**Kick-off: short-stroke air cylinder for the assembly lines**

Our plants clamp, lift and eject parts in stations with very little depth. We run these machines ourselves and repair what wears out. We need a compact double-acting pneumatic cylinder, 5,000 a year.

**Work**
- Stroke 12.7 mm.
- On 0.6 MPa air it must lift 28 kg in either direction, using no more than half its theoretical force, and press with 480 N on the way out.
- The supply can reach 1.38 MPa. Each unit must hold 1.5 times that in a proof test.
- With 2 kg moving, it runs at up to 500 mm/s. The machine's exhaust throttles slow heavier loads, so that neither end stop sees more than 0.26 J.
- End positions must not shift with pressure or age.
- Loads run on the machine's own guides, and the machine holds them when the air is off.

**Room**
- At most 70 x 56 mm across and 55 mm long when retracted, rod included, fittings excluded.
- At most 320 g.

**What it must fit**
- Four No. 10 cap screws on a 55.6 mm circle, in a square. They pass right through from either end, with heads below the face, and are tightened to 3.5 N m.
- Two 1/8-27 NPT fittings, both on one side.
- Tooling with a 3/8-24 UNF male thread, 10 mm long.
- Our magnetic position switches. They slide into a slot 5.9 mm wide and 1.6 mm deep behind a 4 mm mouth, and must be able to sense both ends of the stroke.

**Surroundings and upkeep**
- Indoors, 5 to 60 °C, filtered air.
- Our fitters renew the seals at the bench with hand tools.

---

## What the load asks of the bore

Lifting 28 kg takes 28 × 9.81 = 275 N. At half the theoretical force that needs 550 N, or 916 mm² at 0.6 MPa. Retracting is the weaker way, because the rod takes area from the piston.

The rod is 15.875 mm (5/8 in). It has to hold a 3/8-24 thread and still have spanner flats. A 12.7 mm rod would leave only 1.6 mm of wall around the thread before any flats are cut.

| Bore | Pull at 0.6 MPa | Result |
|---|---|---|
| 31.75 mm | 356 N | 77% used by the load: fails |
| **38.1 mm** | 942 mm² × 0.6 = 565 N | 49% used: chosen |
| 50.8 mm | 1,097 N | With a 3.1 mm wall the tube is 57 mm across: over the 56 mm limit |

The push is 1,140 mm² × 0.6 = 684 N, which leaves 204 N above the 480 N job for friction. At 1.38 MPa the push is 1,573 N.

## Fitting a guided, sensed piston into 55 mm

The piston needs a magnet, a seal and a wear ring. Their grooves take 3 + 2.5 + 2.8 = 8.3 mm, and 1 mm for each of four lands brings it to 12.3 mm.

| Choice | Option | Result |
|---|---|---|
| Tube joint | Cover spigots inside the bore | The 55 mm limit leaves each 0.7 mm of length, less than its 1 mm O-ring |
| | **Tube ends turned down, in pockets 2.5 mm deep** | 20 mm between covers, 48.6 mm overall |
| Barrel | Full cover profile along the whole length | (2,770 − 1,140 − 180) mm² × 20 mm × 0.0027 g/mm³ = 78 g, against 25 g for a round tube; about 330 g in all: too heavy |
| | **Round tube between two covers** | About 280 g |
| End stops | Rubber pads | Quieter, but the end position moves with pressure and wear |
| | **Bare metal** | Fixed position, limited impact energy |

The piston lands on the pocket floors. They are 25 mm apart, so 25 − 12.3 gives the 12.7 mm stroke.

## Covers sized by the pipe thread

A 1/8 NPT port is 10.64 mm across its chamfer. In a 12.7 mm cover with 0.2 mm broken edges that leaves 0.83 mm of flat on each side. Both ports sit on plain flats on the same side, 32.7 mm apart.

The port ends 0.9 mm short of the tube's pocket. From there a 2.5 mm drilling meets a second one that opens into the chamber. That opening lies under the resting piston, so a notch 0.5 mm deep leads air across the stop ring. Even with the front ring's 340 mm² shut off, the first pull is (942 − 340) × 0.6 = 361 N, still above 275 N.

The first push has more to do. A rear ring as wide as the front one would leave it (1,140 − 340) × 0.6 = 480 N, just the job's force with nothing for friction. The piston's rear ring is therefore turned down from 32 to 28 mm across. That leaves 157 mm² of contact and (1,140 − 157) × 0.6 = 590 N, 110 N above the job.

At 500 mm/s the chamber passes 570 cm³/s through 4.9 mm². That is 116 m/s, about a third of the speed of sound.

## Clamping and sealing the tube

Four No. 10-32 tie screws share the 55.6 mm circle with the mounting holes, 23.4° each side of the port axis. At 1.5 N m they clamp with 6.2 kN (torque ÷ 0.2 d, times four). Proof pressure pushes a cover off with 1,346 mm² × 2.07 MPa = 2.8 kN.

The tube's shoulders bear metal to metal, so screw torque hardly changes the stroke or the O-ring squeeze. The 1 mm O-ring sits in a 0.8 mm gap.

The mounting screws add 14.5 kN. Together, 20.7 kN on the 169 mm² ring between 41.8 and 44.3 mm gives 122 MPa, leaving out the walls of the switch slots, which also bear. 6063-T6 yields at about 170 MPa.

## The blow at the stops

I assume a load path of 100 kN/mm. With 0.26 J and the highest air force behind it, the peak is 1.6 + √(1.6² + 2 × 100 × 0.26) ≈ 9 kN. On the front stop ring's 340 mm² that is 26 MPa, and on the rear ring's 157 mm² it is 57 MPa.

The rod's weakest section is the 9.4 mm undercut of its stud, with 69 mm² and 130 MPa. Its corners have a 1 mm radius. The piston's thin outer lands are set back 0.2 mm, so only its solid core strikes.

## Guiding the rod and sensing the ends

A sintered bronze bushing in the front cover and an acetal ring at the piston's rear guide the moving part. Fully extended, they are only 12.4 mm apart between centres. That is enough to keep the piston off the bore, as the ring has at most 0.07 mm of play on each side and the lands have 0.35 mm, but not to carry side load.

A ring magnet works however the rod has turned. With the rod out, the magnet's middle lies exactly at the joint between tube and front cover. The switch slot therefore runs on across the front cover. The rear cover shares its profile, so the slot is 45.4 mm long in all.

## Making 5,000 a year

| Piece | Material | Process | What it asks of the shape |
|---|---|---|---|
| Front and rear covers | Aluminium 6063-T6, anodised | One extrusion, sliced, turned, milled | Constant outline; ports and holes cut afterwards |
| Tube | Aluminium 6063-T6, hard anodised bore | Extruded, ends turned, bore honed and polished | Slots run from shoulder to shoulder |
| Piston | Aluminium 6061-T6 | Turned from bar | Grooves, rod seat and thread in one chucking |
| Rod | Stainless steel 303 | Turned, flats milled, ground, polished | Running surface at full diameter |
| Wear ring | Acetal | Turned, then split | Plain band |

Extrusion suits the switch slots: they are undercut, and the die gives them along the whole length. A die-cast cover would risk opening pores where the seal seats are cut.

Bought parts are the bushing, tie screws, two O-rings, a two-way piston seal, a U-cup for the rod and a split ferrite-rubber magnet. The seals are nitrile, which suits air at 5 to 60 °C. There are no cables; switches, their leads and the air hoses belong to the machine.

## Building and resealing it

1. Press the bushing into the front cover from inside, then fold the U-cup into its groove.
2. Fit an O-ring on each tube end and push the tube into the front cover.
3. Screw the piston to the rod with thread locker, then fit seal, magnet and wear ring.
4. Feed the rod in from the rear. Its nose is 15.2 mm across, so the edges of the flats pass the seal's lip.
5. Fit the rear cover, keep the slots in line with a key, and tighten the screws.

For resealing, a 5/32 in hex key opens the unit, and every seal can be changed with the piston still on its rod.

## Check against the brief

| Target | Verdict |
|---|---|
| 70 x 56 x 55 mm | Met: 62 x 50.4 x 48.6 mm |
| 320 g | Met by estimate: about 280 g, to be weighed |
| Stroke 12.7 mm | Met: 25 − 12.3 = 12.7 mm |
| 28 kg either way at half force | Met in motion: 49% on the weaker stroke. At the front stop, with the ring shut off, the load takes 76% of the first pull. That stays open: the ring needs grooves that let air under it, or the buyer must say whether the half applies to the start |
| 480 N out | Met: 684 N in motion, and 590 N at the rear stop with its ring shut off, both before friction |
| 1.38 MPa and proof at 1.5 times | To be tested, above all the 1.2 mm walls beside each pipe thread |
| 500 mm/s with 2 kg; 0.26 J at the stops | To be tested; 2 kg at 500 mm/s is 0.25 J |
| Steady end positions | Metal stops; wear to be tested |
| Mounting pattern, ports, rod thread | Met: four 5.5 mm holes in a square on 55.6 mm, 4.8 mm heads in 5.1 mm counterbores; two 1/8-27 NPT on one side; 3/8-24 UNF, 10 mm deep |
| 3.5 N m on mounting screws | 122 MPa on the tube's shoulders and 3,630 N / 25.3 mm² = 143 MPa under each head; to be tested, as the screws also bend the covers |
| Switches at both ends | Slot met: 5.9 x 1.6 mm behind a 4 mm mouth; sensing to be tested |
| 5 to 60 °C | To be worked out and tested: towards 60 °C the aluminium outgrows the steel screws, which adds to the tube's 122 MPa |
| Seals renewed with hand tools | Access met; folding the U-cup in by hand to be tested |
| 5,000 a year | Not shown: the processes suit it, but cycle times and capacity have to be worked out |

**Weak spots that remain**
- The stops have no cushion. 28 kg must be throttled to 135 mm/s. At 500 mm/s it carries 3.5 J, and by the same estimate 1.6 + √(1.6² + 2 × 100 × 3.5) = 28 kN would put some 400 MPa on the stud and yield it. At the rear stop it would put some 180 MPa on the ring's 157 mm², above the cover's yield of about 170 MPa. The sheet packed with each cylinder must therefore call for the machine's exhaust throttles to be locked at their setting, as even 2 kg passes 0.26 J above 510 mm/s, and for the machine to hold the load after venting until both chambers are filled. The buyer has yet to agree to either.
- Piston and rod are bonded, so they are replaced together. A worn bushing has to be drawn out from inside, as the 16.2 mm rod hole leaves a punch only its chamfer to push on; a puller for it has to be found and tried before release. The new one needs a press.
- Vented, the cylinder holds nothing but seal friction.

design.py (build123d, millimetres) builds the pieces and their assembly, and ends with product, the parts list, where each made piece names the folder of its shop programs. Its other words: bodies: what moves as one, the first standing still; joins: how the copies of a body hold; joints: a tree, each at 0 in the pose drawn; flexible: thin and springy; stops: copies that meet at the end of a range; cables: drawn only; order: each copy with the way it comes from, and how far; show: about six seconds of the product at work; stands: false if it is held, hung or bolted down; mounted: what a wall, door or bench holds; yearly: how many are made in a year; spec: the ratings, loads, sizes and flows of such a product; drives: what moves each axis; tools: tool points with their payload.

FILE: design.py
"""Compact double-acting air cylinder, 1-1/2 in bore, 1/2 in stroke, with piston magnet and two switch rails."""
from math import atan, cos, degrees, radians, sin, tan

from build123d import *


INCH = 25.4
BORE = 38.1
STROKE = 12.7
ROD_D = 15.875  # 5/8 in
ROD_OUT = 3.2  # retracted rod beyond the front face
EDGE = 0.2  # broken edges
LEAD = 0.3  # lead-in of pilots and seats
DRILL_POINT = 140

# Cover profile
COVER_T = 12.7
COVER_D = 66.7  # over the four curved corners
COVER_W = 62  # over the plain flats
COVER_H = 50.4  # over lobes and rails
TUBE_D = 44.3  # the recess floors are flush with the tube
RECESS_W = 28.2
RECESS_SLOPE = 30
CORNER_R = 0.6

# Switch rail, alike on covers and tube
RAIL_W = 8.4
RAIL_FLOOR = 22.4  # from the axis
CHANNEL_W = 5.9
MOUTH_W = 4
LIP_T = 1.2
RAIL_R = 0.4
CHANNEL_R = 0.3

# Mounting face of 1-1/2 in flat cylinders: four No. 10 cap screws on a 2.19 in circle
BOLT_CIRCLE = 55.6
MOUNT_ANGLE = 45
MOUNT_D = 5.5
CBORE_D = 8.7
CBORE_DEPTH = 5.1
CBORE_EDGE = 0.25

# Tie screws: ASME B18.3 No. 10-32 UNF x 1-1/2 in
TIE_ANGLE = 23.4
TIE_D = 4.826
TIE_PITCH = INCH / 32
TIE_L = 38.1
TIE_THREAD = 22.2
TIE_CLEAR_D = 5.2
HEAD_D = 7.9
HEAD_H = 4.8
HEAD_R = 0.6
SOCKET_AF = 3.97
SOCKET_DEPTH = 2.5
SOCKET_MOUTH_D = 5
SOCKET_TURNS = (10, 15, 55, 35)  # where each socket stands once it is tight

# Air ports: 1/8-27 NPT to ASME B1.20.1
PORT_D = 10.24  # major diameter at the face
PORT_PITCH = INCH / 27
PORT_TAPER = 1 / 16  # on the diameter
PORT_THREAD_H = 0.8 * PORT_PITCH
PORT_MINOR_D = PORT_D - 2 * PORT_THREAD_H  # at the face
PORT_FLANKS = 60
PORT_ROOT_W = 0.04
PORT_THREAD = 8  # full thread: 4.1 hand tight, three turns by wrench and one of tolerance
PORT_DEPTH = 9.4  # with the thread's run-out
PORT_Z = COVER_T / 2
FEED_D = 2.5  # drillings from port to chamber
FEED_X = 13
FEED_PAST = 1.5  # each drilling runs past the other's axis
RELIEF_DEPTH = 0.5  # lets the air under a resting piston
RELIEF_D = 24  # dish in the rear cover and in the piston's front; the stop rings lie outside it
NOTCH_W = 3.175  # leads the air across the ring on which the piston stops
NOTCH_FROM = RELIEF_D / 2  # middle of its inner end
NOTCH_TO = 17  # middle of its outer end, well inside the gasket

# Tube and its seats
TUBE_SHOWN = 20  # between the covers
SEAT_D = 41.4  # leaves the tube a shoulder that bears the mounting screws
SEAT_DEPTH = 2.5
SEAT_LEAD = 0.5  # length of the gasket's lead-in
SEAT_MOUTH = 0.2  # its depth: the mouth is as wide as the fitted gasket
PILOT_D = SEAT_D - 0.08
PILOT_L = 1
NECK_D = 39.8  # squeezes the gasket by a fifth
SPIGOT_L = SEAT_DEPTH - 0.2  # the shoulder bears, not the end
BORE_LEAD = 0.8  # length of the piston seal's lead-in
BORE_MOUTH = 0.4  # its depth: the mouth is as wide as the fitted seal
GASKET_ID = 39.5
GASKET_CORD = 1

# Rod gland, from the front face inward
GLAND_D = 16.2
GLAND_LIP = 1
CUP_GROOVE_D = 20.64  # 13/16 in
CUP_GROOVE_W = 2.6
CUP_H = 2.38  # 3/32 in
CUP_LIP = 0.8
CUP_HEEL = 1.1
CUP_FLARE = 0.2  # each lip stands so far beyond what it seals on
BUSH_Z = 4.5
BUSH_SEAT_D = 19.05  # 3/4 in
BUSH_OD = BUSH_SEAT_D + 0.06  # sold 0.752 to 0.753 in, for a press fit
BUSH_ID = ROD_D + 0.05  # sized after pressing
BUSH_L = 6.35

# Piston, from its front face: magnet, seal and wear ring between four lands
PISTON_D = 37.4  # the wear ring keeps the lands clear of the bore
PISTON_L = TUBE_SHOWN + 2 * SEAT_DEPTH - STROKE  # between its stop faces
STOP_D = 32  # the solid core meets the covers, the thin lands don't
REAR_STOP_D = 28  # half the contact, so that the first push has force to spare even with the ring shut off
STOP_H = 0.2
HUB_D = 16  # lengthens the rod's thread behind the piston
HUB_H = 5
HUB_ROOM_D = 18  # in the rear cover
HUB_ROOM_DEPTH = HUB_H + 0.5
MAGNET_GROOVE_W = 3
SEAL_GROOVE_W = 2.5
WEAR_GROOVE_W = 2.8
ROOT_D = 31.75  # under magnet and seal
WEAR_ROOT_D = 35
LAND = (PISTON_L - MAGNET_GROOVE_W - SEAL_GROOVE_W - WEAR_GROOVE_W) / 4
MAGNET_Z = LAND + MAGNET_GROOVE_W / 2
SEAL_Z = 2 * LAND + MAGNET_GROOVE_W + SEAL_GROOVE_W / 2
WEAR_Z = PISTON_L - LAND - WEAR_GROOVE_W / 2
PISTON_GROOVES = [(MAGNET_Z, MAGNET_GROOVE_W, ROOT_D), (SEAL_Z, SEAL_GROOVE_W, ROOT_D), (WEAR_Z, WEAR_GROOVE_W, WEAR_ROOT_D)]
DISH_DEPTH = 1  # clears the bushing's end
ROD_SEAT_D = ROD_D + 0.05  # centres the rod, with room for the thread locker
ROD_SEAT_DEPTH = 2.2
SPANNER_D = 3  # two holes for a pin spanner
SPANNER_DEPTH = 3
SPANNER_SPAN = 20
MAGNET_OD = 37
WEAR_OD = BORE - 0.14  # leaves room for the bore's hard coat
RING_PLAY = 0.2  # of magnet and wear ring along their grooves
MAGNET_SPLIT = 0.5
WEAR_SPLIT = 1.587
SEAL_W = 2.2
SEAL_SQUEEZE = 0.2  # on the bore and on the root
SEAL_R = 0.6
FOLD_W = 0.5  # the two notches of the Z section
FOLD_DEPTH = 1.2
FOLD_OFFSET = 0.5

# Rod: female end 3/8-24 UNF with 1/2 in flats, piston stud 7/16-20 UNF
END_D = 9.525
END_PITCH = INCH / 24
END_THREAD = 10
END_DRILL_D = 8.5
END_DRILL_DEPTH = 13.5
FLATS_AF = 12.7
FLATS_L = 3
NOSE_D = 15.2  # the flats' edges pass the seal's lip without touching it
NOSE_LEAD = 0.9  # cone behind the flats that spreads the lip
STUD_D = 11.11
STUD_PITCH = INCH / 20
STUD_L = 15
STUD_CHAMFER = 0.9
UNDERCUT_R = 1  # round corners, as the load's blow at the front stop passes here
UNDERCUT_D = 9.4
UNDERCUT_W = 2.5

FRONT_Z = ROD_OUT
TUBE_Z = FRONT_Z + COVER_T + TUBE_SHOWN / 2
REAR_Z = FRONT_Z + 2 * COVER_T + TUBE_SHOWN
SEAT_FLOOR = COVER_T - SEAT_DEPTH  # from a cover's outer face
PISTON_Z = FRONT_Z + SEAT_FLOOR + STROKE
SHOULDER_Z = PISTON_Z + ROD_SEAT_DEPTH
ROD_L = SHOULDER_Z + STUD_L
TUBE_L = TUBE_SHOWN + 2 * SPIGOT_L
GASKET_Z = (TUBE_SHOWN + PILOT_L + SEAT_DEPTH) / 2  # from the tube's middle

ON_BASE = (Align.CENTER, Align.CENTER, Align.MIN)
FROM_TOP = (Align.CENTER, Align.CENTER, Align.MAX)


def on_bolt_circle(angle):
    """Four places on the bolt circle, that angle to each side of the x axis."""
    turns = (angle, 180 - angle, 180 + angle, -angle)
    return [(BOLT_CIRCLE / 2 * cos(radians(a)), BOLT_CIRCLE / 2 * sin(radians(a))) for a in turns]


MOUNT_HOLES = on_bolt_circle(MOUNT_ANGLE)
TIE_HOLES = on_bolt_circle(TIE_ANGLE)
SPANNER_HOLES = [(side * SPANNER_SPAN / 2, 0) for side in (1, -1)]

# A cover's faces, each with its normal out of the metal
OUTER_FACE = Plane((0, 0, 0), x_dir=(1, 0, 0), z_dir=(0, 0, -1))
INNER_FACE = Plane.XY.offset(COVER_T)
PORT_FACE = Plane((COVER_W / 2, 0, PORT_Z), x_dir=(0, 1, 0), z_dir=(1, 0, 0))


def point_length(d, angle=DRILL_POINT):
    """Length of a drill's cone."""
    return d / 2 / tan(radians(angle / 2))


def section(points):
    """A half section from (radius, height) corners, to be revolved about z."""
    with BuildSketch(Plane.XZ, mode=Mode.PRIVATE) as half:
        with BuildLine():
            Polyline(*points, close=True)
        make_face()
    return half.sketch


def blind_hole(d, depth, angle=DRILL_POINT):
    """What a drill takes out below z = 0, with its cone."""
    with BuildPart(mode=Mode.PRIVATE) as hole:
        revolve(section([(0, 0), (d / 2, 0), (d / 2, -depth), (0, -depth - point_length(d, angle))]), Axis.Z)
    return hole.part


def port_bore():
    """The chamfered taper hole below z = 0, on which the pipe thread's crests lie."""
    minor, mouth = PORT_MINOR_D / 2, PORT_D / 2 + EDGE
    with BuildPart(mode=Mode.PRIVATE) as bore:
        revolve(section([(0, 0), (minor, 0), (minor - PORT_TAPER * PORT_DEPTH / 2, -PORT_DEPTH), (0, -PORT_DEPTH)]), Axis.Z)
        Cone(0, mouth, mouth, align=FROM_TOP)
    return bore.part


def port_groove():
    """The pipe thread's groove below z = 0. It is drawn in full, as its flanks and crests are the sealing faces."""
    cone, root, z = atan(PORT_TAPER / 2), (PORT_D - PORT_TAPER * PORT_THREAD) / 2, -PORT_THREAD
    depth = PORT_THREAD_H + PORT_ROOT_W / 2  # a little past the crests
    tip, wide = PORT_ROOT_W / 2, PORT_ROOT_W / 2 + depth * tan(radians(PORT_FLANKS / 2))
    with BuildPart(mode=Mode.PRIVATE) as groove:
        with BuildLine(mode=Mode.PRIVATE) as path:
            Helix(PORT_PITCH / cos(cone), PORT_THREAD, root, center=(0, 0, z), cone_angle=degrees(cone))
        vee = section([(root, z - tip), (root, z + tip), (root - depth, z + wide), (root - depth, z - wide)])
        sweep(vee, path.line, is_frenet=True)
    return groove.part


def with_rails(core):
    """An extruded section: the core with a lipped switch rail on each long side."""
    lip_span = MOUTH_W + LIP_T
    with BuildSketch(mode=Mode.PRIVATE) as profile:
        add(core)
        Rectangle(RAIL_W, COVER_H)
        with PolarLocations(RAIL_FLOOR, 2, start_angle=90):
            Rectangle(COVER_H / 2 - LIP_T - RAIL_FLOOR, CHANNEL_W, align=(Align.MIN, Align.CENTER), mode=Mode.SUBTRACT)
            Rectangle(COVER_H / 2 - RAIL_FLOOR, lip_span, align=(Align.MIN, Align.CENTER), mode=Mode.SUBTRACT)
        with GridLocations(lip_span, COVER_H - LIP_T, 2, 2):
            Circle(LIP_T / 2)
        for width, radius in ((RAIL_W, RAIL_R), (CHANNEL_W, CHANNEL_R)):
            fillet([v for v in profile.vertices() if round(2 * abs(v.X), 3) == width], radius)
    return profile.sketch


def cover_profile():
    """The covers' extrusion: a round with two flats, four lobes and two recesses that hold the rails."""
    depth = (COVER_H - TUBE_D) / 2
    mouth = RECESS_W + 2 * depth * tan(radians(RECESS_SLOPE))
    with BuildSketch(mode=Mode.PRIVATE) as core:
        Circle(COVER_D / 2)
        Rectangle(COVER_W, COVER_H, mode=Mode.INTERSECT)
        with Locations(Rot(Z=0), Rot(Z=180)), Locations((0, -COVER_H / 2)):
            Trapezoid(mouth, depth, 90 - RECESS_SLOPE, align=(Align.CENTER, Align.MIN), mode=Mode.SUBTRACT)
        fillet(core.vertices(), CORNER_R)
    return with_rails(core.sketch)


def tube_profile():
    """The outside of the tube's extrusion."""
    with BuildSketch(mode=Mode.PRIVATE) as core:
        Circle(TUBE_D / 2)
    return with_rails(core.sketch)


def cover_blank():
    """What both covers share: profile, tube seat, mounting holes and port. The outer face is z = 0."""
    port, thread = port_bore(), port_groove()
    feed_across = blind_hole(FEED_D, COVER_W / 2 - FEED_X + FEED_PAST)
    feed_along = blind_hole(FEED_D, COVER_T - PORT_Z + FEED_PAST)
    with BuildPart(mode=Mode.PRIVATE) as cover:
        extrude(cover_profile(), COVER_T, dir=(0, 0, 1))
        chamfer(cover.edges().filter_by(Plane.XY), EDGE)
        # Tube seat
        revolve(section([(0, SEAT_FLOOR), (SEAT_D / 2, SEAT_FLOOR), (SEAT_D / 2, COVER_T - SEAT_LEAD),
                         (SEAT_D / 2 + SEAT_MOUTH, COVER_T), (0, COVER_T)]), Axis.Z, mode=Mode.SUBTRACT)
        # Mounting holes
        with Locations(OUTER_FACE), Locations(*MOUNT_HOLES):
            CounterSinkHole(CBORE_D / 2, CBORE_D / 2 + CBORE_EDGE, CBORE_DEPTH, 90)
        with Locations(INNER_FACE), Locations(*MOUNT_HOLES):
            CounterSinkHole(MOUNT_D / 2, MOUNT_D / 2 + EDGE, COVER_T, 90)
        # Port and its way to the chamber
        with Locations(PORT_FACE):
            add(port, mode=Mode.SUBTRACT)
            add(thread, mode=Mode.SUBTRACT)
            add(feed_across, mode=Mode.SUBTRACT)
        with Locations((FEED_X, 0, COVER_T)):
            add(feed_along, mode=Mode.SUBTRACT)
        with BuildSketch(Plane.XY.offset(SEAT_FLOOR)):
            SlotCenterPoint(((NOTCH_FROM + NOTCH_TO) / 2, 0), (NOTCH_TO, 0), NOTCH_W)
        extrude(amount=-RELIEF_DEPTH, mode=Mode.SUBTRACT)
    return cover.part


def make_rear_cover():
    with BuildPart() as cover:
        add(cover_blank())
        with Locations(OUTER_FACE), Locations(*TIE_HOLES):
            CounterSinkHole(CBORE_D / 2, CBORE_D / 2 + CBORE_EDGE, CBORE_DEPTH, 90)
        with Locations(INNER_FACE), Locations(*TIE_HOLES):
            CounterSinkHole(TIE_CLEAR_D / 2, TIE_CLEAR_D / 2 + EDGE, COVER_T, 90)
        # Air dish and room for the piston's hub
        with Locations((0, 0, SEAT_FLOOR)):
            Cylinder(RELIEF_D / 2, RELIEF_DEPTH, align=FROM_TOP, mode=Mode.SUBTRACT)
            Cylinder(HUB_ROOM_D / 2, HUB_ROOM_DEPTH, align=FROM_TOP, mode=Mode.SUBTRACT)
    return cover.part


def make_front_cover():
    gland, groove, seat = GLAND_D / 2, CUP_GROOVE_D / 2, BUSH_SEAT_D / 2
    groove_top = GLAND_LIP + CUP_GROOVE_W
    with BuildPart() as cover:
        add(cover_blank())
        # No. 10-32 UNF through
        with Locations(INNER_FACE), Locations(*TIE_HOLES):
            CounterSinkHole(TIE_D / 2, TIE_D / 2 + LEAD, COVER_T, 90)
        # Rod hole, seal groove and bushing seat
        revolve(section([(0, 0), (gland + EDGE, 0), (gland, EDGE), (gland, GLAND_LIP), (groove, GLAND_LIP),
                         (groove, groove_top), (gland, groove_top), (gland, BUSH_Z), (seat, BUSH_Z),
                         (seat, SEAT_FLOOR - SEAT_LEAD), (seat + LEAD, SEAT_FLOOR), (0, SEAT_FLOOR)]),
                Axis.Z, mode=Mode.SUBTRACT)
    return cover.part


def make_tube():
    """Symmetric about z = 0; the rails end at the shoulders that bear on the covers."""
    shoulder, end = TUBE_SHOWN / 2, TUBE_L / 2
    pilot, neck, step = PILOT_D / 2, NECK_D / 2, shoulder + PILOT_L
    with BuildPart() as tube:
        # Pilot, gasket neck and the piston's lead-in
        revolve(section([(BORE / 2, shoulder), (pilot, shoulder), (pilot, step - EDGE / 2), (pilot - EDGE / 2, step),
                         (neck, step), (neck, end - EDGE), (neck - EDGE, end), (BORE / 2 + BORE_MOUTH, end),
                         (BORE / 2, end - BORE_LEAD)]), Axis.Z)
        mirror(about=Plane.XY)
        extrude(tube_profile(), shoulder, both=True)
        Hole(BORE / 2)
    return tube.part


def make_piston():
    """The front face is z = 0."""
    rim, seat, thread = PISTON_D / 2, ROD_SEAT_D / 2, STUD_D / 2
    stop, rear_stop, hub = STOP_D / 2, REAR_STOP_D / 2, HUB_D / 2
    back, top = PISTON_L - STOP_H, PISTON_L + HUB_H
    spanner_hole = blind_hole(SPANNER_D, SPANNER_DEPTH, 118)
    with BuildPart() as piston:
        revolve(section([(RELIEF_D / 2, 0), (stop, 0), (stop + STOP_H, STOP_H), (rim - LEAD, STOP_H), (rim, STOP_H + LEAD),
                         (rim, back - LEAD), (rim - LEAD, back), (rear_stop + STOP_H, back), (rear_stop, PISTON_L),
                         (hub, PISTON_L), (hub, top - LEAD), (hub - LEAD, top),
                         (thread, top), (thread, ROD_SEAT_DEPTH + LEAD), (thread + LEAD, ROD_SEAT_DEPTH),
                         (seat, ROD_SEAT_DEPTH), (seat, DISH_DEPTH + LEAD), (seat + LEAD, DISH_DEPTH),
                         (RELIEF_D / 2, DISH_DEPTH)]), Axis.Z)
        with BuildSketch(Plane.XZ):
            for middle, width, root in PISTON_GROOVES:
                with Locations((root / 2, middle)):
                    Rectangle(rim - root / 2, width, align=(Align.MIN, Align.CENTER))
        revolve(axis=Axis.Z, mode=Mode.SUBTRACT)
        with Locations(Plane.XY.offset(PISTON_L)), Locations(*SPANNER_HOLES):
            add(spanner_hole, mode=Mode.SUBTRACT)
    return piston.part


def make_rod():
    """The working end is z = 0."""
    body, stud, undercut = ROD_D / 2, STUD_D / 2, UNDERCUT_D / 2
    tap_drill = blind_hole(END_DRILL_D, END_DRILL_DEPTH)
    with BuildPart() as rod:
        revolve(section([(0, 0), (NOSE_D / 2 - LEAD, 0), (NOSE_D / 2, LEAD), (NOSE_D / 2, FLATS_L),
                         (body, FLATS_L + NOSE_LEAD), (body, SHOULDER_Z - LEAD),
                         (body - LEAD, SHOULDER_Z), (stud, SHOULDER_Z), (stud, ROD_L - STUD_CHAMFER), (stud - STUD_CHAMFER, ROD_L),
                         (0, ROD_L)]), Axis.Z)
        with BuildSketch(Plane.XZ):
            with Locations((undercut, SHOULDER_Z)):
                RectangleRounded(body, UNDERCUT_W, UNDERCUT_R, align=(Align.MIN, Align.MIN))
        revolve(axis=Axis.Z, mode=Mode.SUBTRACT)
        with Locations(OUTER_FACE):
            add(tap_drill, mode=Mode.SUBTRACT)
            CounterSinkHole(END_D / 2, END_D / 2 + LEAD, END_THREAD, 90)
        with BuildSketch():
            with PolarLocations(FLATS_AF / 2, 2):
                Rectangle(body, ROD_D, align=(Align.MIN, Align.CENTER))
        extrude(amount=FLATS_L, mode=Mode.SUBTRACT)
    return rod.part


def split_ring(outer, inner, width, split):
    """A band about z = 0, cut through at -x so that it opens over the piston's lands."""
    with BuildPart() as ring:
        with BuildSketch():
            Circle(outer / 2)
            Circle(inner / 2, mode=Mode.SUBTRACT)
            Rectangle(outer, split, align=(Align.MAX, Align.CENTER), mode=Mode.SUBTRACT)
        extrude(amount=width / 2, both=True)
    return ring.part


def make_wear_ring():
    return split_ring(WEAR_OD, WEAR_ROOT_D, WEAR_GROOVE_W - RING_PLAY, WEAR_SPLIT)


def make_magnet():
    return split_ring(MAGNET_OD, ROOT_D, MAGNET_GROOVE_W - RING_PLAY, MAGNET_SPLIT)


def make_piston_seal():
    """A slim two-way seal of Z section, at its free size."""
    middle, height = (BORE + ROOT_D) / 4, (BORE - ROOT_D) / 2 + 2 * SEAL_SQUEEZE
    with BuildPart() as seal:
        with BuildSketch(Plane.XZ):
            with Locations((middle, 0)):
                RectangleRounded(height, SEAL_W, SEAL_R)
                with Locations((FOLD_OFFSET, SEAL_W / 2), (-FOLD_OFFSET, -SEAL_W / 2)):
                    SlotOverall(2 * FOLD_DEPTH, FOLD_W, rotation=90, mode=Mode.SUBTRACT)
        revolve(axis=Axis.Z)
    return seal.part


def make_rod_seal():
    """A U-cup at its free size: heel on z = 0, lips up toward the pressure."""
    inner, outer = ROD_D / 2, CUP_GROOVE_D / 2
    with BuildPart() as seal:
        revolve(section([(inner, 0), (outer, 0), (outer, CUP_HEEL), (outer + CUP_FLARE, CUP_H - LEAD), (outer, CUP_H),
                         (outer + CUP_FLARE - CUP_LIP, CUP_H), (outer - CUP_LIP - CUP_FLARE, CUP_HEEL),
                         (inner + CUP_LIP + CUP_FLARE, CUP_HEEL), (inner - CUP_FLARE + CUP_LIP, CUP_H), (inner, CUP_H),
                         (inner - CUP_FLARE, CUP_H - LEAD), (inner, CUP_HEEL)]), Axis.Z)
    return seal.part


def make_tube_gasket():
    with BuildPart() as gasket:
        Torus((GASKET_ID + GASKET_CORD) / 2, GASKET_CORD / 2)
    return gasket.part


def make_bushing():
    with BuildPart() as bushing:
        Cylinder(BUSH_OD / 2, BUSH_L, align=ON_BASE)
        Hole(BUSH_ID / 2)
        chamfer(bushing.edges().filter_by(GeomType.CIRCLE), LEAD)
    return bushing.part


def make_tie_screw():
    """The head bears on z = 0."""
    socket_cone = blind_hole(SOCKET_AF - EDGE, SOCKET_DEPTH)
    with BuildPart() as screw:
        Cylinder(HEAD_D / 2, HEAD_H, align=ON_BASE)
        fillet(screw.edges().sort_by(Axis.Z)[-1], HEAD_R)
        Cylinder(TIE_D / 2, TIE_L, align=FROM_TOP)
        chamfer(screw.edges().sort_by(Axis.Z)[0], 2 * LEAD)
        with BuildSketch(Plane.XY.offset(HEAD_H)):
            RegularPolygon(SOCKET_AF / 2, 6, major_radius=False)
        extrude(amount=-SOCKET_DEPTH, mode=Mode.SUBTRACT)
        with Locations((0, 0, HEAD_H)):
            Cone(0, SOCKET_MOUTH_D / 2, point_length(SOCKET_MOUTH_D, 110), align=FROM_TOP, mode=Mode.SUBTRACT)
            add(socket_cone, mode=Mode.SUBTRACT)
    return screw.part


if __name__ == "__main__":
    gasket, screw = make_tube_gasket(), make_tie_screw()
    screw_places = [Location((x, y, REAR_Z - CBORE_DEPTH), (0, 0, turn)) for (x, y), turn in zip(TIE_HOLES, SOCKET_TURNS)]
    assembly = Compound(children=[
        Location((0, 0, FRONT_Z)) * make_front_cover(),  # Front cover-1
        Location((0, 0, FRONT_Z + BUSH_Z)) * make_bushing(),  # Bushing-1
        Location((0, 0, FRONT_Z + GLAND_LIP)) * make_rod_seal(),  # Rod seal-1
        Location((0, 0, TUBE_Z)) * make_tube(),  # Tube-1
        *[Location((0, 0, TUBE_Z + end * GASKET_Z)) * gasket for end in (-1, 1)],  # Tube gasket
        Location((0, 0, REAR_Z), (180, 0, 0)) * make_rear_cover(),  # Rear cover-1
        *[place * screw for place in screw_places],  # Tie screw
        Location((0, 0, 0)) * make_rod(),  # Rod-1
        Location((0, 0, PISTON_Z)) * make_piston(),  # Piston-1
        Location((0, 0, PISTON_Z + MAGNET_Z)) * make_magnet(),  # Magnet-1
        Location((0, 0, PISTON_Z + SEAL_Z)) * make_piston_seal(),  # Piston seal-1
        Location((0, 0, PISTON_Z + WEAR_Z)) * make_wear_ring(),  # Wear ring-1
    ])

WORKING_BAR = 6
HIGHEST_BAR = 13.8
IMPACT_JOULES = 0.26
MOUNT_TORQUE = 3.5  # N m on each mounting screw, as for No. 10 heads on aluminium
UP, DOWN = [0, 0, 1], [0, 0, -1]
PORT_MOUTH_X = COVER_W / 2 - 1
PORT_THREADS = [{"male": False, "d": PORT_D, "pitch": PORT_PITCH, "from": [COVER_W / 2, 0, PORT_Z], "to": [COVER_W / 2 - PORT_THREAD, 0, PORT_Z]}]

product = {
    "name": "Compact double-acting pneumatic cylinder, 38.1 bore, 12.7 stroke",
    "yearly": 5000,
    "pieces": {
        "Front cover": {"folder": "front_cover", "material": "aluminium 6063-T6", "finish": "anodised aluminium", "threads": PORT_THREADS},
        "Rear cover": {"folder": "rear_cover", "material": "aluminium 6063-T6", "finish": "anodised aluminium", "threads": PORT_THREADS},
        # The bore is honed, hard anodised and then polished to Ra 0.2
        "Tube": {"folder": "tube", "material": "aluminium 6063-T6", "finish": "anodised aluminium"},
        # Chromated
        "Piston": {"folder": "piston", "material": "aluminium 6061-T6", "finish": "aluminium",
                   "threads": [{"male": False, "d": STUD_D, "pitch": STUD_PITCH, "from": [0, 0, ROD_SEAT_DEPTH], "to": [0, 0, PISTON_L + HUB_H]}]},
        "Rod": {"folder": "rod", "material": "stainless steel 303", "finish": "polished stainless steel",
                "threads": [{"male": True, "d": STUD_D, "pitch": STUD_PITCH, "from": [0, 0, SHOULDER_Z + UNDERCUT_W], "to": [0, 0, ROD_L]}]},
        "Wear ring": {"folder": "wear_ring", "material": "acetal (POM)", "finish": "white plastic", "flexible": True},
        "Magnet": {"bought": f"split piston magnet ring, ferrite in NBR rubber, {MAGNET_OD} x {ROOT_D} x {MAGNET_GROOVE_W - RING_PLAY}, axially magnetised",
                   "material": "rubber NBR", "finish": "dark brown rubber", "grams": 2.9},
        "Piston seal": {"bought": "two-way pneumatic piston seal, Z section, NBR 70, for 1-1/2 in bore",
                        "material": "rubber NBR", "finish": "black rubber", "grams": 0.9},
        "Rod seal": {"bought": "U-cup rod lip seal, NBR 70, 5/8 x 13/16 x 3/32 in",
                     "material": "rubber NBR", "finish": "black rubber", "grams": 0.4},
        "Tube gasket": {"bought": f"ORING {GASKET_ID}x{GASKET_CORD}", "material": "rubber NBR", "finish": "black rubber"},
        "Bushing": {"bought": "oil-filled sintered bronze sleeve bushing SAE 841, 5/8 x 3/4 x 1/4 in",
                    "material": "sintered bronze", "finish": "bronze", "grams": 3.6},
        "Tie screw": {"bought": "socket head cap screw ASME B18.3 No. 10-32 UNF x 1-1/2 in, alloy steel, yellow zinc plated, with thread-locking patch",
                      "material": "alloy steel 42CrMo4", "finish": "yellow zinc steel", "grams": 6.4,
                      "threads": [{"male": True, "d": TIE_D, "pitch": TIE_PITCH, "from": [0, 0, TIE_THREAD - TIE_L], "to": [0, 0, -TIE_L]}]},
    },
    "bodies": {"barrel": ["Front cover-1", "Tube-1", "Rear cover-1"],
               "rod": ["Rod-1", "Piston-1", "Magnet-1", "Piston seal-1", "Wear ring-1"]},
    # Sealing thread locker bonds the rod's stud and pilot in the piston.
    # The tie screws take 1.5 N m: 6.2 kN together, against 1.9 kN of air on a cover at the highest pressure.
    # The mounting screws add 14.5 kN through the tube: 111 MPa on its shoulders of 186 mm2, which yield at 170.
    "joins": [["Bushing-1", "Front cover-1", "press"], ["Rod-1", "Piston-1", "glue"]],
    # The round rod can also be spun all the way round by hand; nothing drives that, and only the slide is listed
    "joints": [{"name": "stroke", "type": "slide", "on": "barrel", "moves": "rod", "at": [0, 0, FRONT_Z + BUSH_Z],
                "axis": DOWN, "range": [0, STROKE]}],
    "stops": [{"joint": "stroke", "at": 0, "between": ["Piston-1", "Rear cover-1"]},
              {"joint": "stroke", "at": STROKE, "between": ["Piston-1", "Front cover-1"]}],
    # 1140 mm2 push and 942 mm2 pull: 684 N and 565 N at 6 bar, 1573 N and 1300 N at 13.8 bar. The weaker way is rated.
    "drives": [{"joint": "stroke", "by": ["Tube-1", "Piston-1"], "rated": 565, "peak": 1300, "speed": 500, "brake": False}],
    # Half of the pull at 6 bar. The stops are bare metal, so the impact energy ties load to speed: the machine's
    # exhaust throttles are set to 135 mm/s or less for this load, and the top speed is for 2 kg of moving mass.
    "tools": [{"on": "Rod-1", "at": [0, 0, 0], "payload_kg": 28}],
    # No electrics: the valve, the fittings and the switches for the rails belong to the machine that takes the cylinder.
    "cables": [],
    # Pilots centre the tube; a key of the fixture in each rail clocks tube and covers until the screws are tight.
    "order": [
        {"put": ["Front cover-1"]},
        {"put": ["Bushing-1"], "from": UP, "travel": 15},
        {"put": ["Rod seal-1"], "from": DOWN, "travel": 10},  # folded to pass the rod hole
        {"group": "sleeve", "steps": [
            {"put": ["Tube-1"]},
            {"put": ["Tube gasket-1"], "from": DOWN, "travel": 10},
            {"put": ["Tube gasket-2"], "from": UP, "travel": 10}]},
        {"put": ["@sleeve"], "from": UP, "travel": 15},
        {"group": "plunger", "steps": [
            {"put": ["Rod-1"]},
            {"put": ["Piston-1"], "from": UP, "travel": 20},  # screwed on with a pin spanner
            {"put": ["Piston seal-1"], "from": UP, "travel": 15},  # stretched over a cone
            {"put": ["Magnet-1"], "from": DOWN, "travel": 35},  # opened at its split
            {"put": ["Wear ring-1"], "from": UP, "travel": 10}]},  # sprung open over the land
        {"put": ["@plunger"], "from": UP, "travel": 45},
        {"put": ["Rear cover-1"], "from": UP, "travel": 15},
        {"put": [f"Tie screw-{n}" for n in (1, 2, 3, 4)], "from": UP, "travel": 50},
    ],
    "show": [{"move": {"stroke": STROKE}, "seconds": 1.5}, {"move": {"stroke": 0}, "seconds": 1.5},
             {"move": {"stroke": STROKE}, "seconds": 0.7}, {"move": {"stroke": 0}, "seconds": 0.8},
             {"move": {"stroke": STROKE}, "seconds": 0.7}, {"move": {"stroke": 0}, "seconds": 0.8}],
    # At work it is bolted to a machine by either end face; the rear one is taken.
    "stands": False,
    "mounted": ["Rear cover-1"],
    "spec": {
        "size": [COVER_W, COVER_H, REAR_Z],
        "grams": 280,
        "limits": {"impact_joules": IMPACT_JOULES, "mounting_newton_metres": MOUNT_TORQUE},
        "mates": [["Rear cover-1", "1/8 NPT"], ["Front cover-1", "1/8 NPT"], ["Rod-1", "3/8-24"],
                  ["Rear cover-1", f"PCD {BOLT_CIRCLE}"], ["Front cover-1", f"PCD {BOLT_CIRCLE}"]],
        "work": [{"drive": "stroke", "by": "fluid", "out": "stroke", "travel": STROKE, "newtons": 480, "rated": 684}],
        "loads": [{"in": "Tube-1", "bar": HIGHEST_BAR}, {"joint": "stroke", "newtons": 1573}],
        # Each passage ends in its chamber; the machine's valve feeds one while it vents the other.
        "flows": [
            {"of": "air", "bar": WORKING_BAR, "in": [PORT_MOUTH_X, 0, REAR_Z - PORT_Z],
             "out": [-(HUB_ROOM_D + RELIEF_D) / 4, 0, REAR_Z - SEAT_FLOOR + RELIEF_DEPTH / 2], "open": {"stroke": STROKE}, "bore": 2},
            {"of": "air", "bar": WORKING_BAR, "in": [PORT_MOUTH_X, 0, FRONT_Z + PORT_Z],
             "out": [-FEED_X, 0, PISTON_Z - STROKE / 2], "open": {"stroke": 0}, "bore": 2},
        ],
    },
}
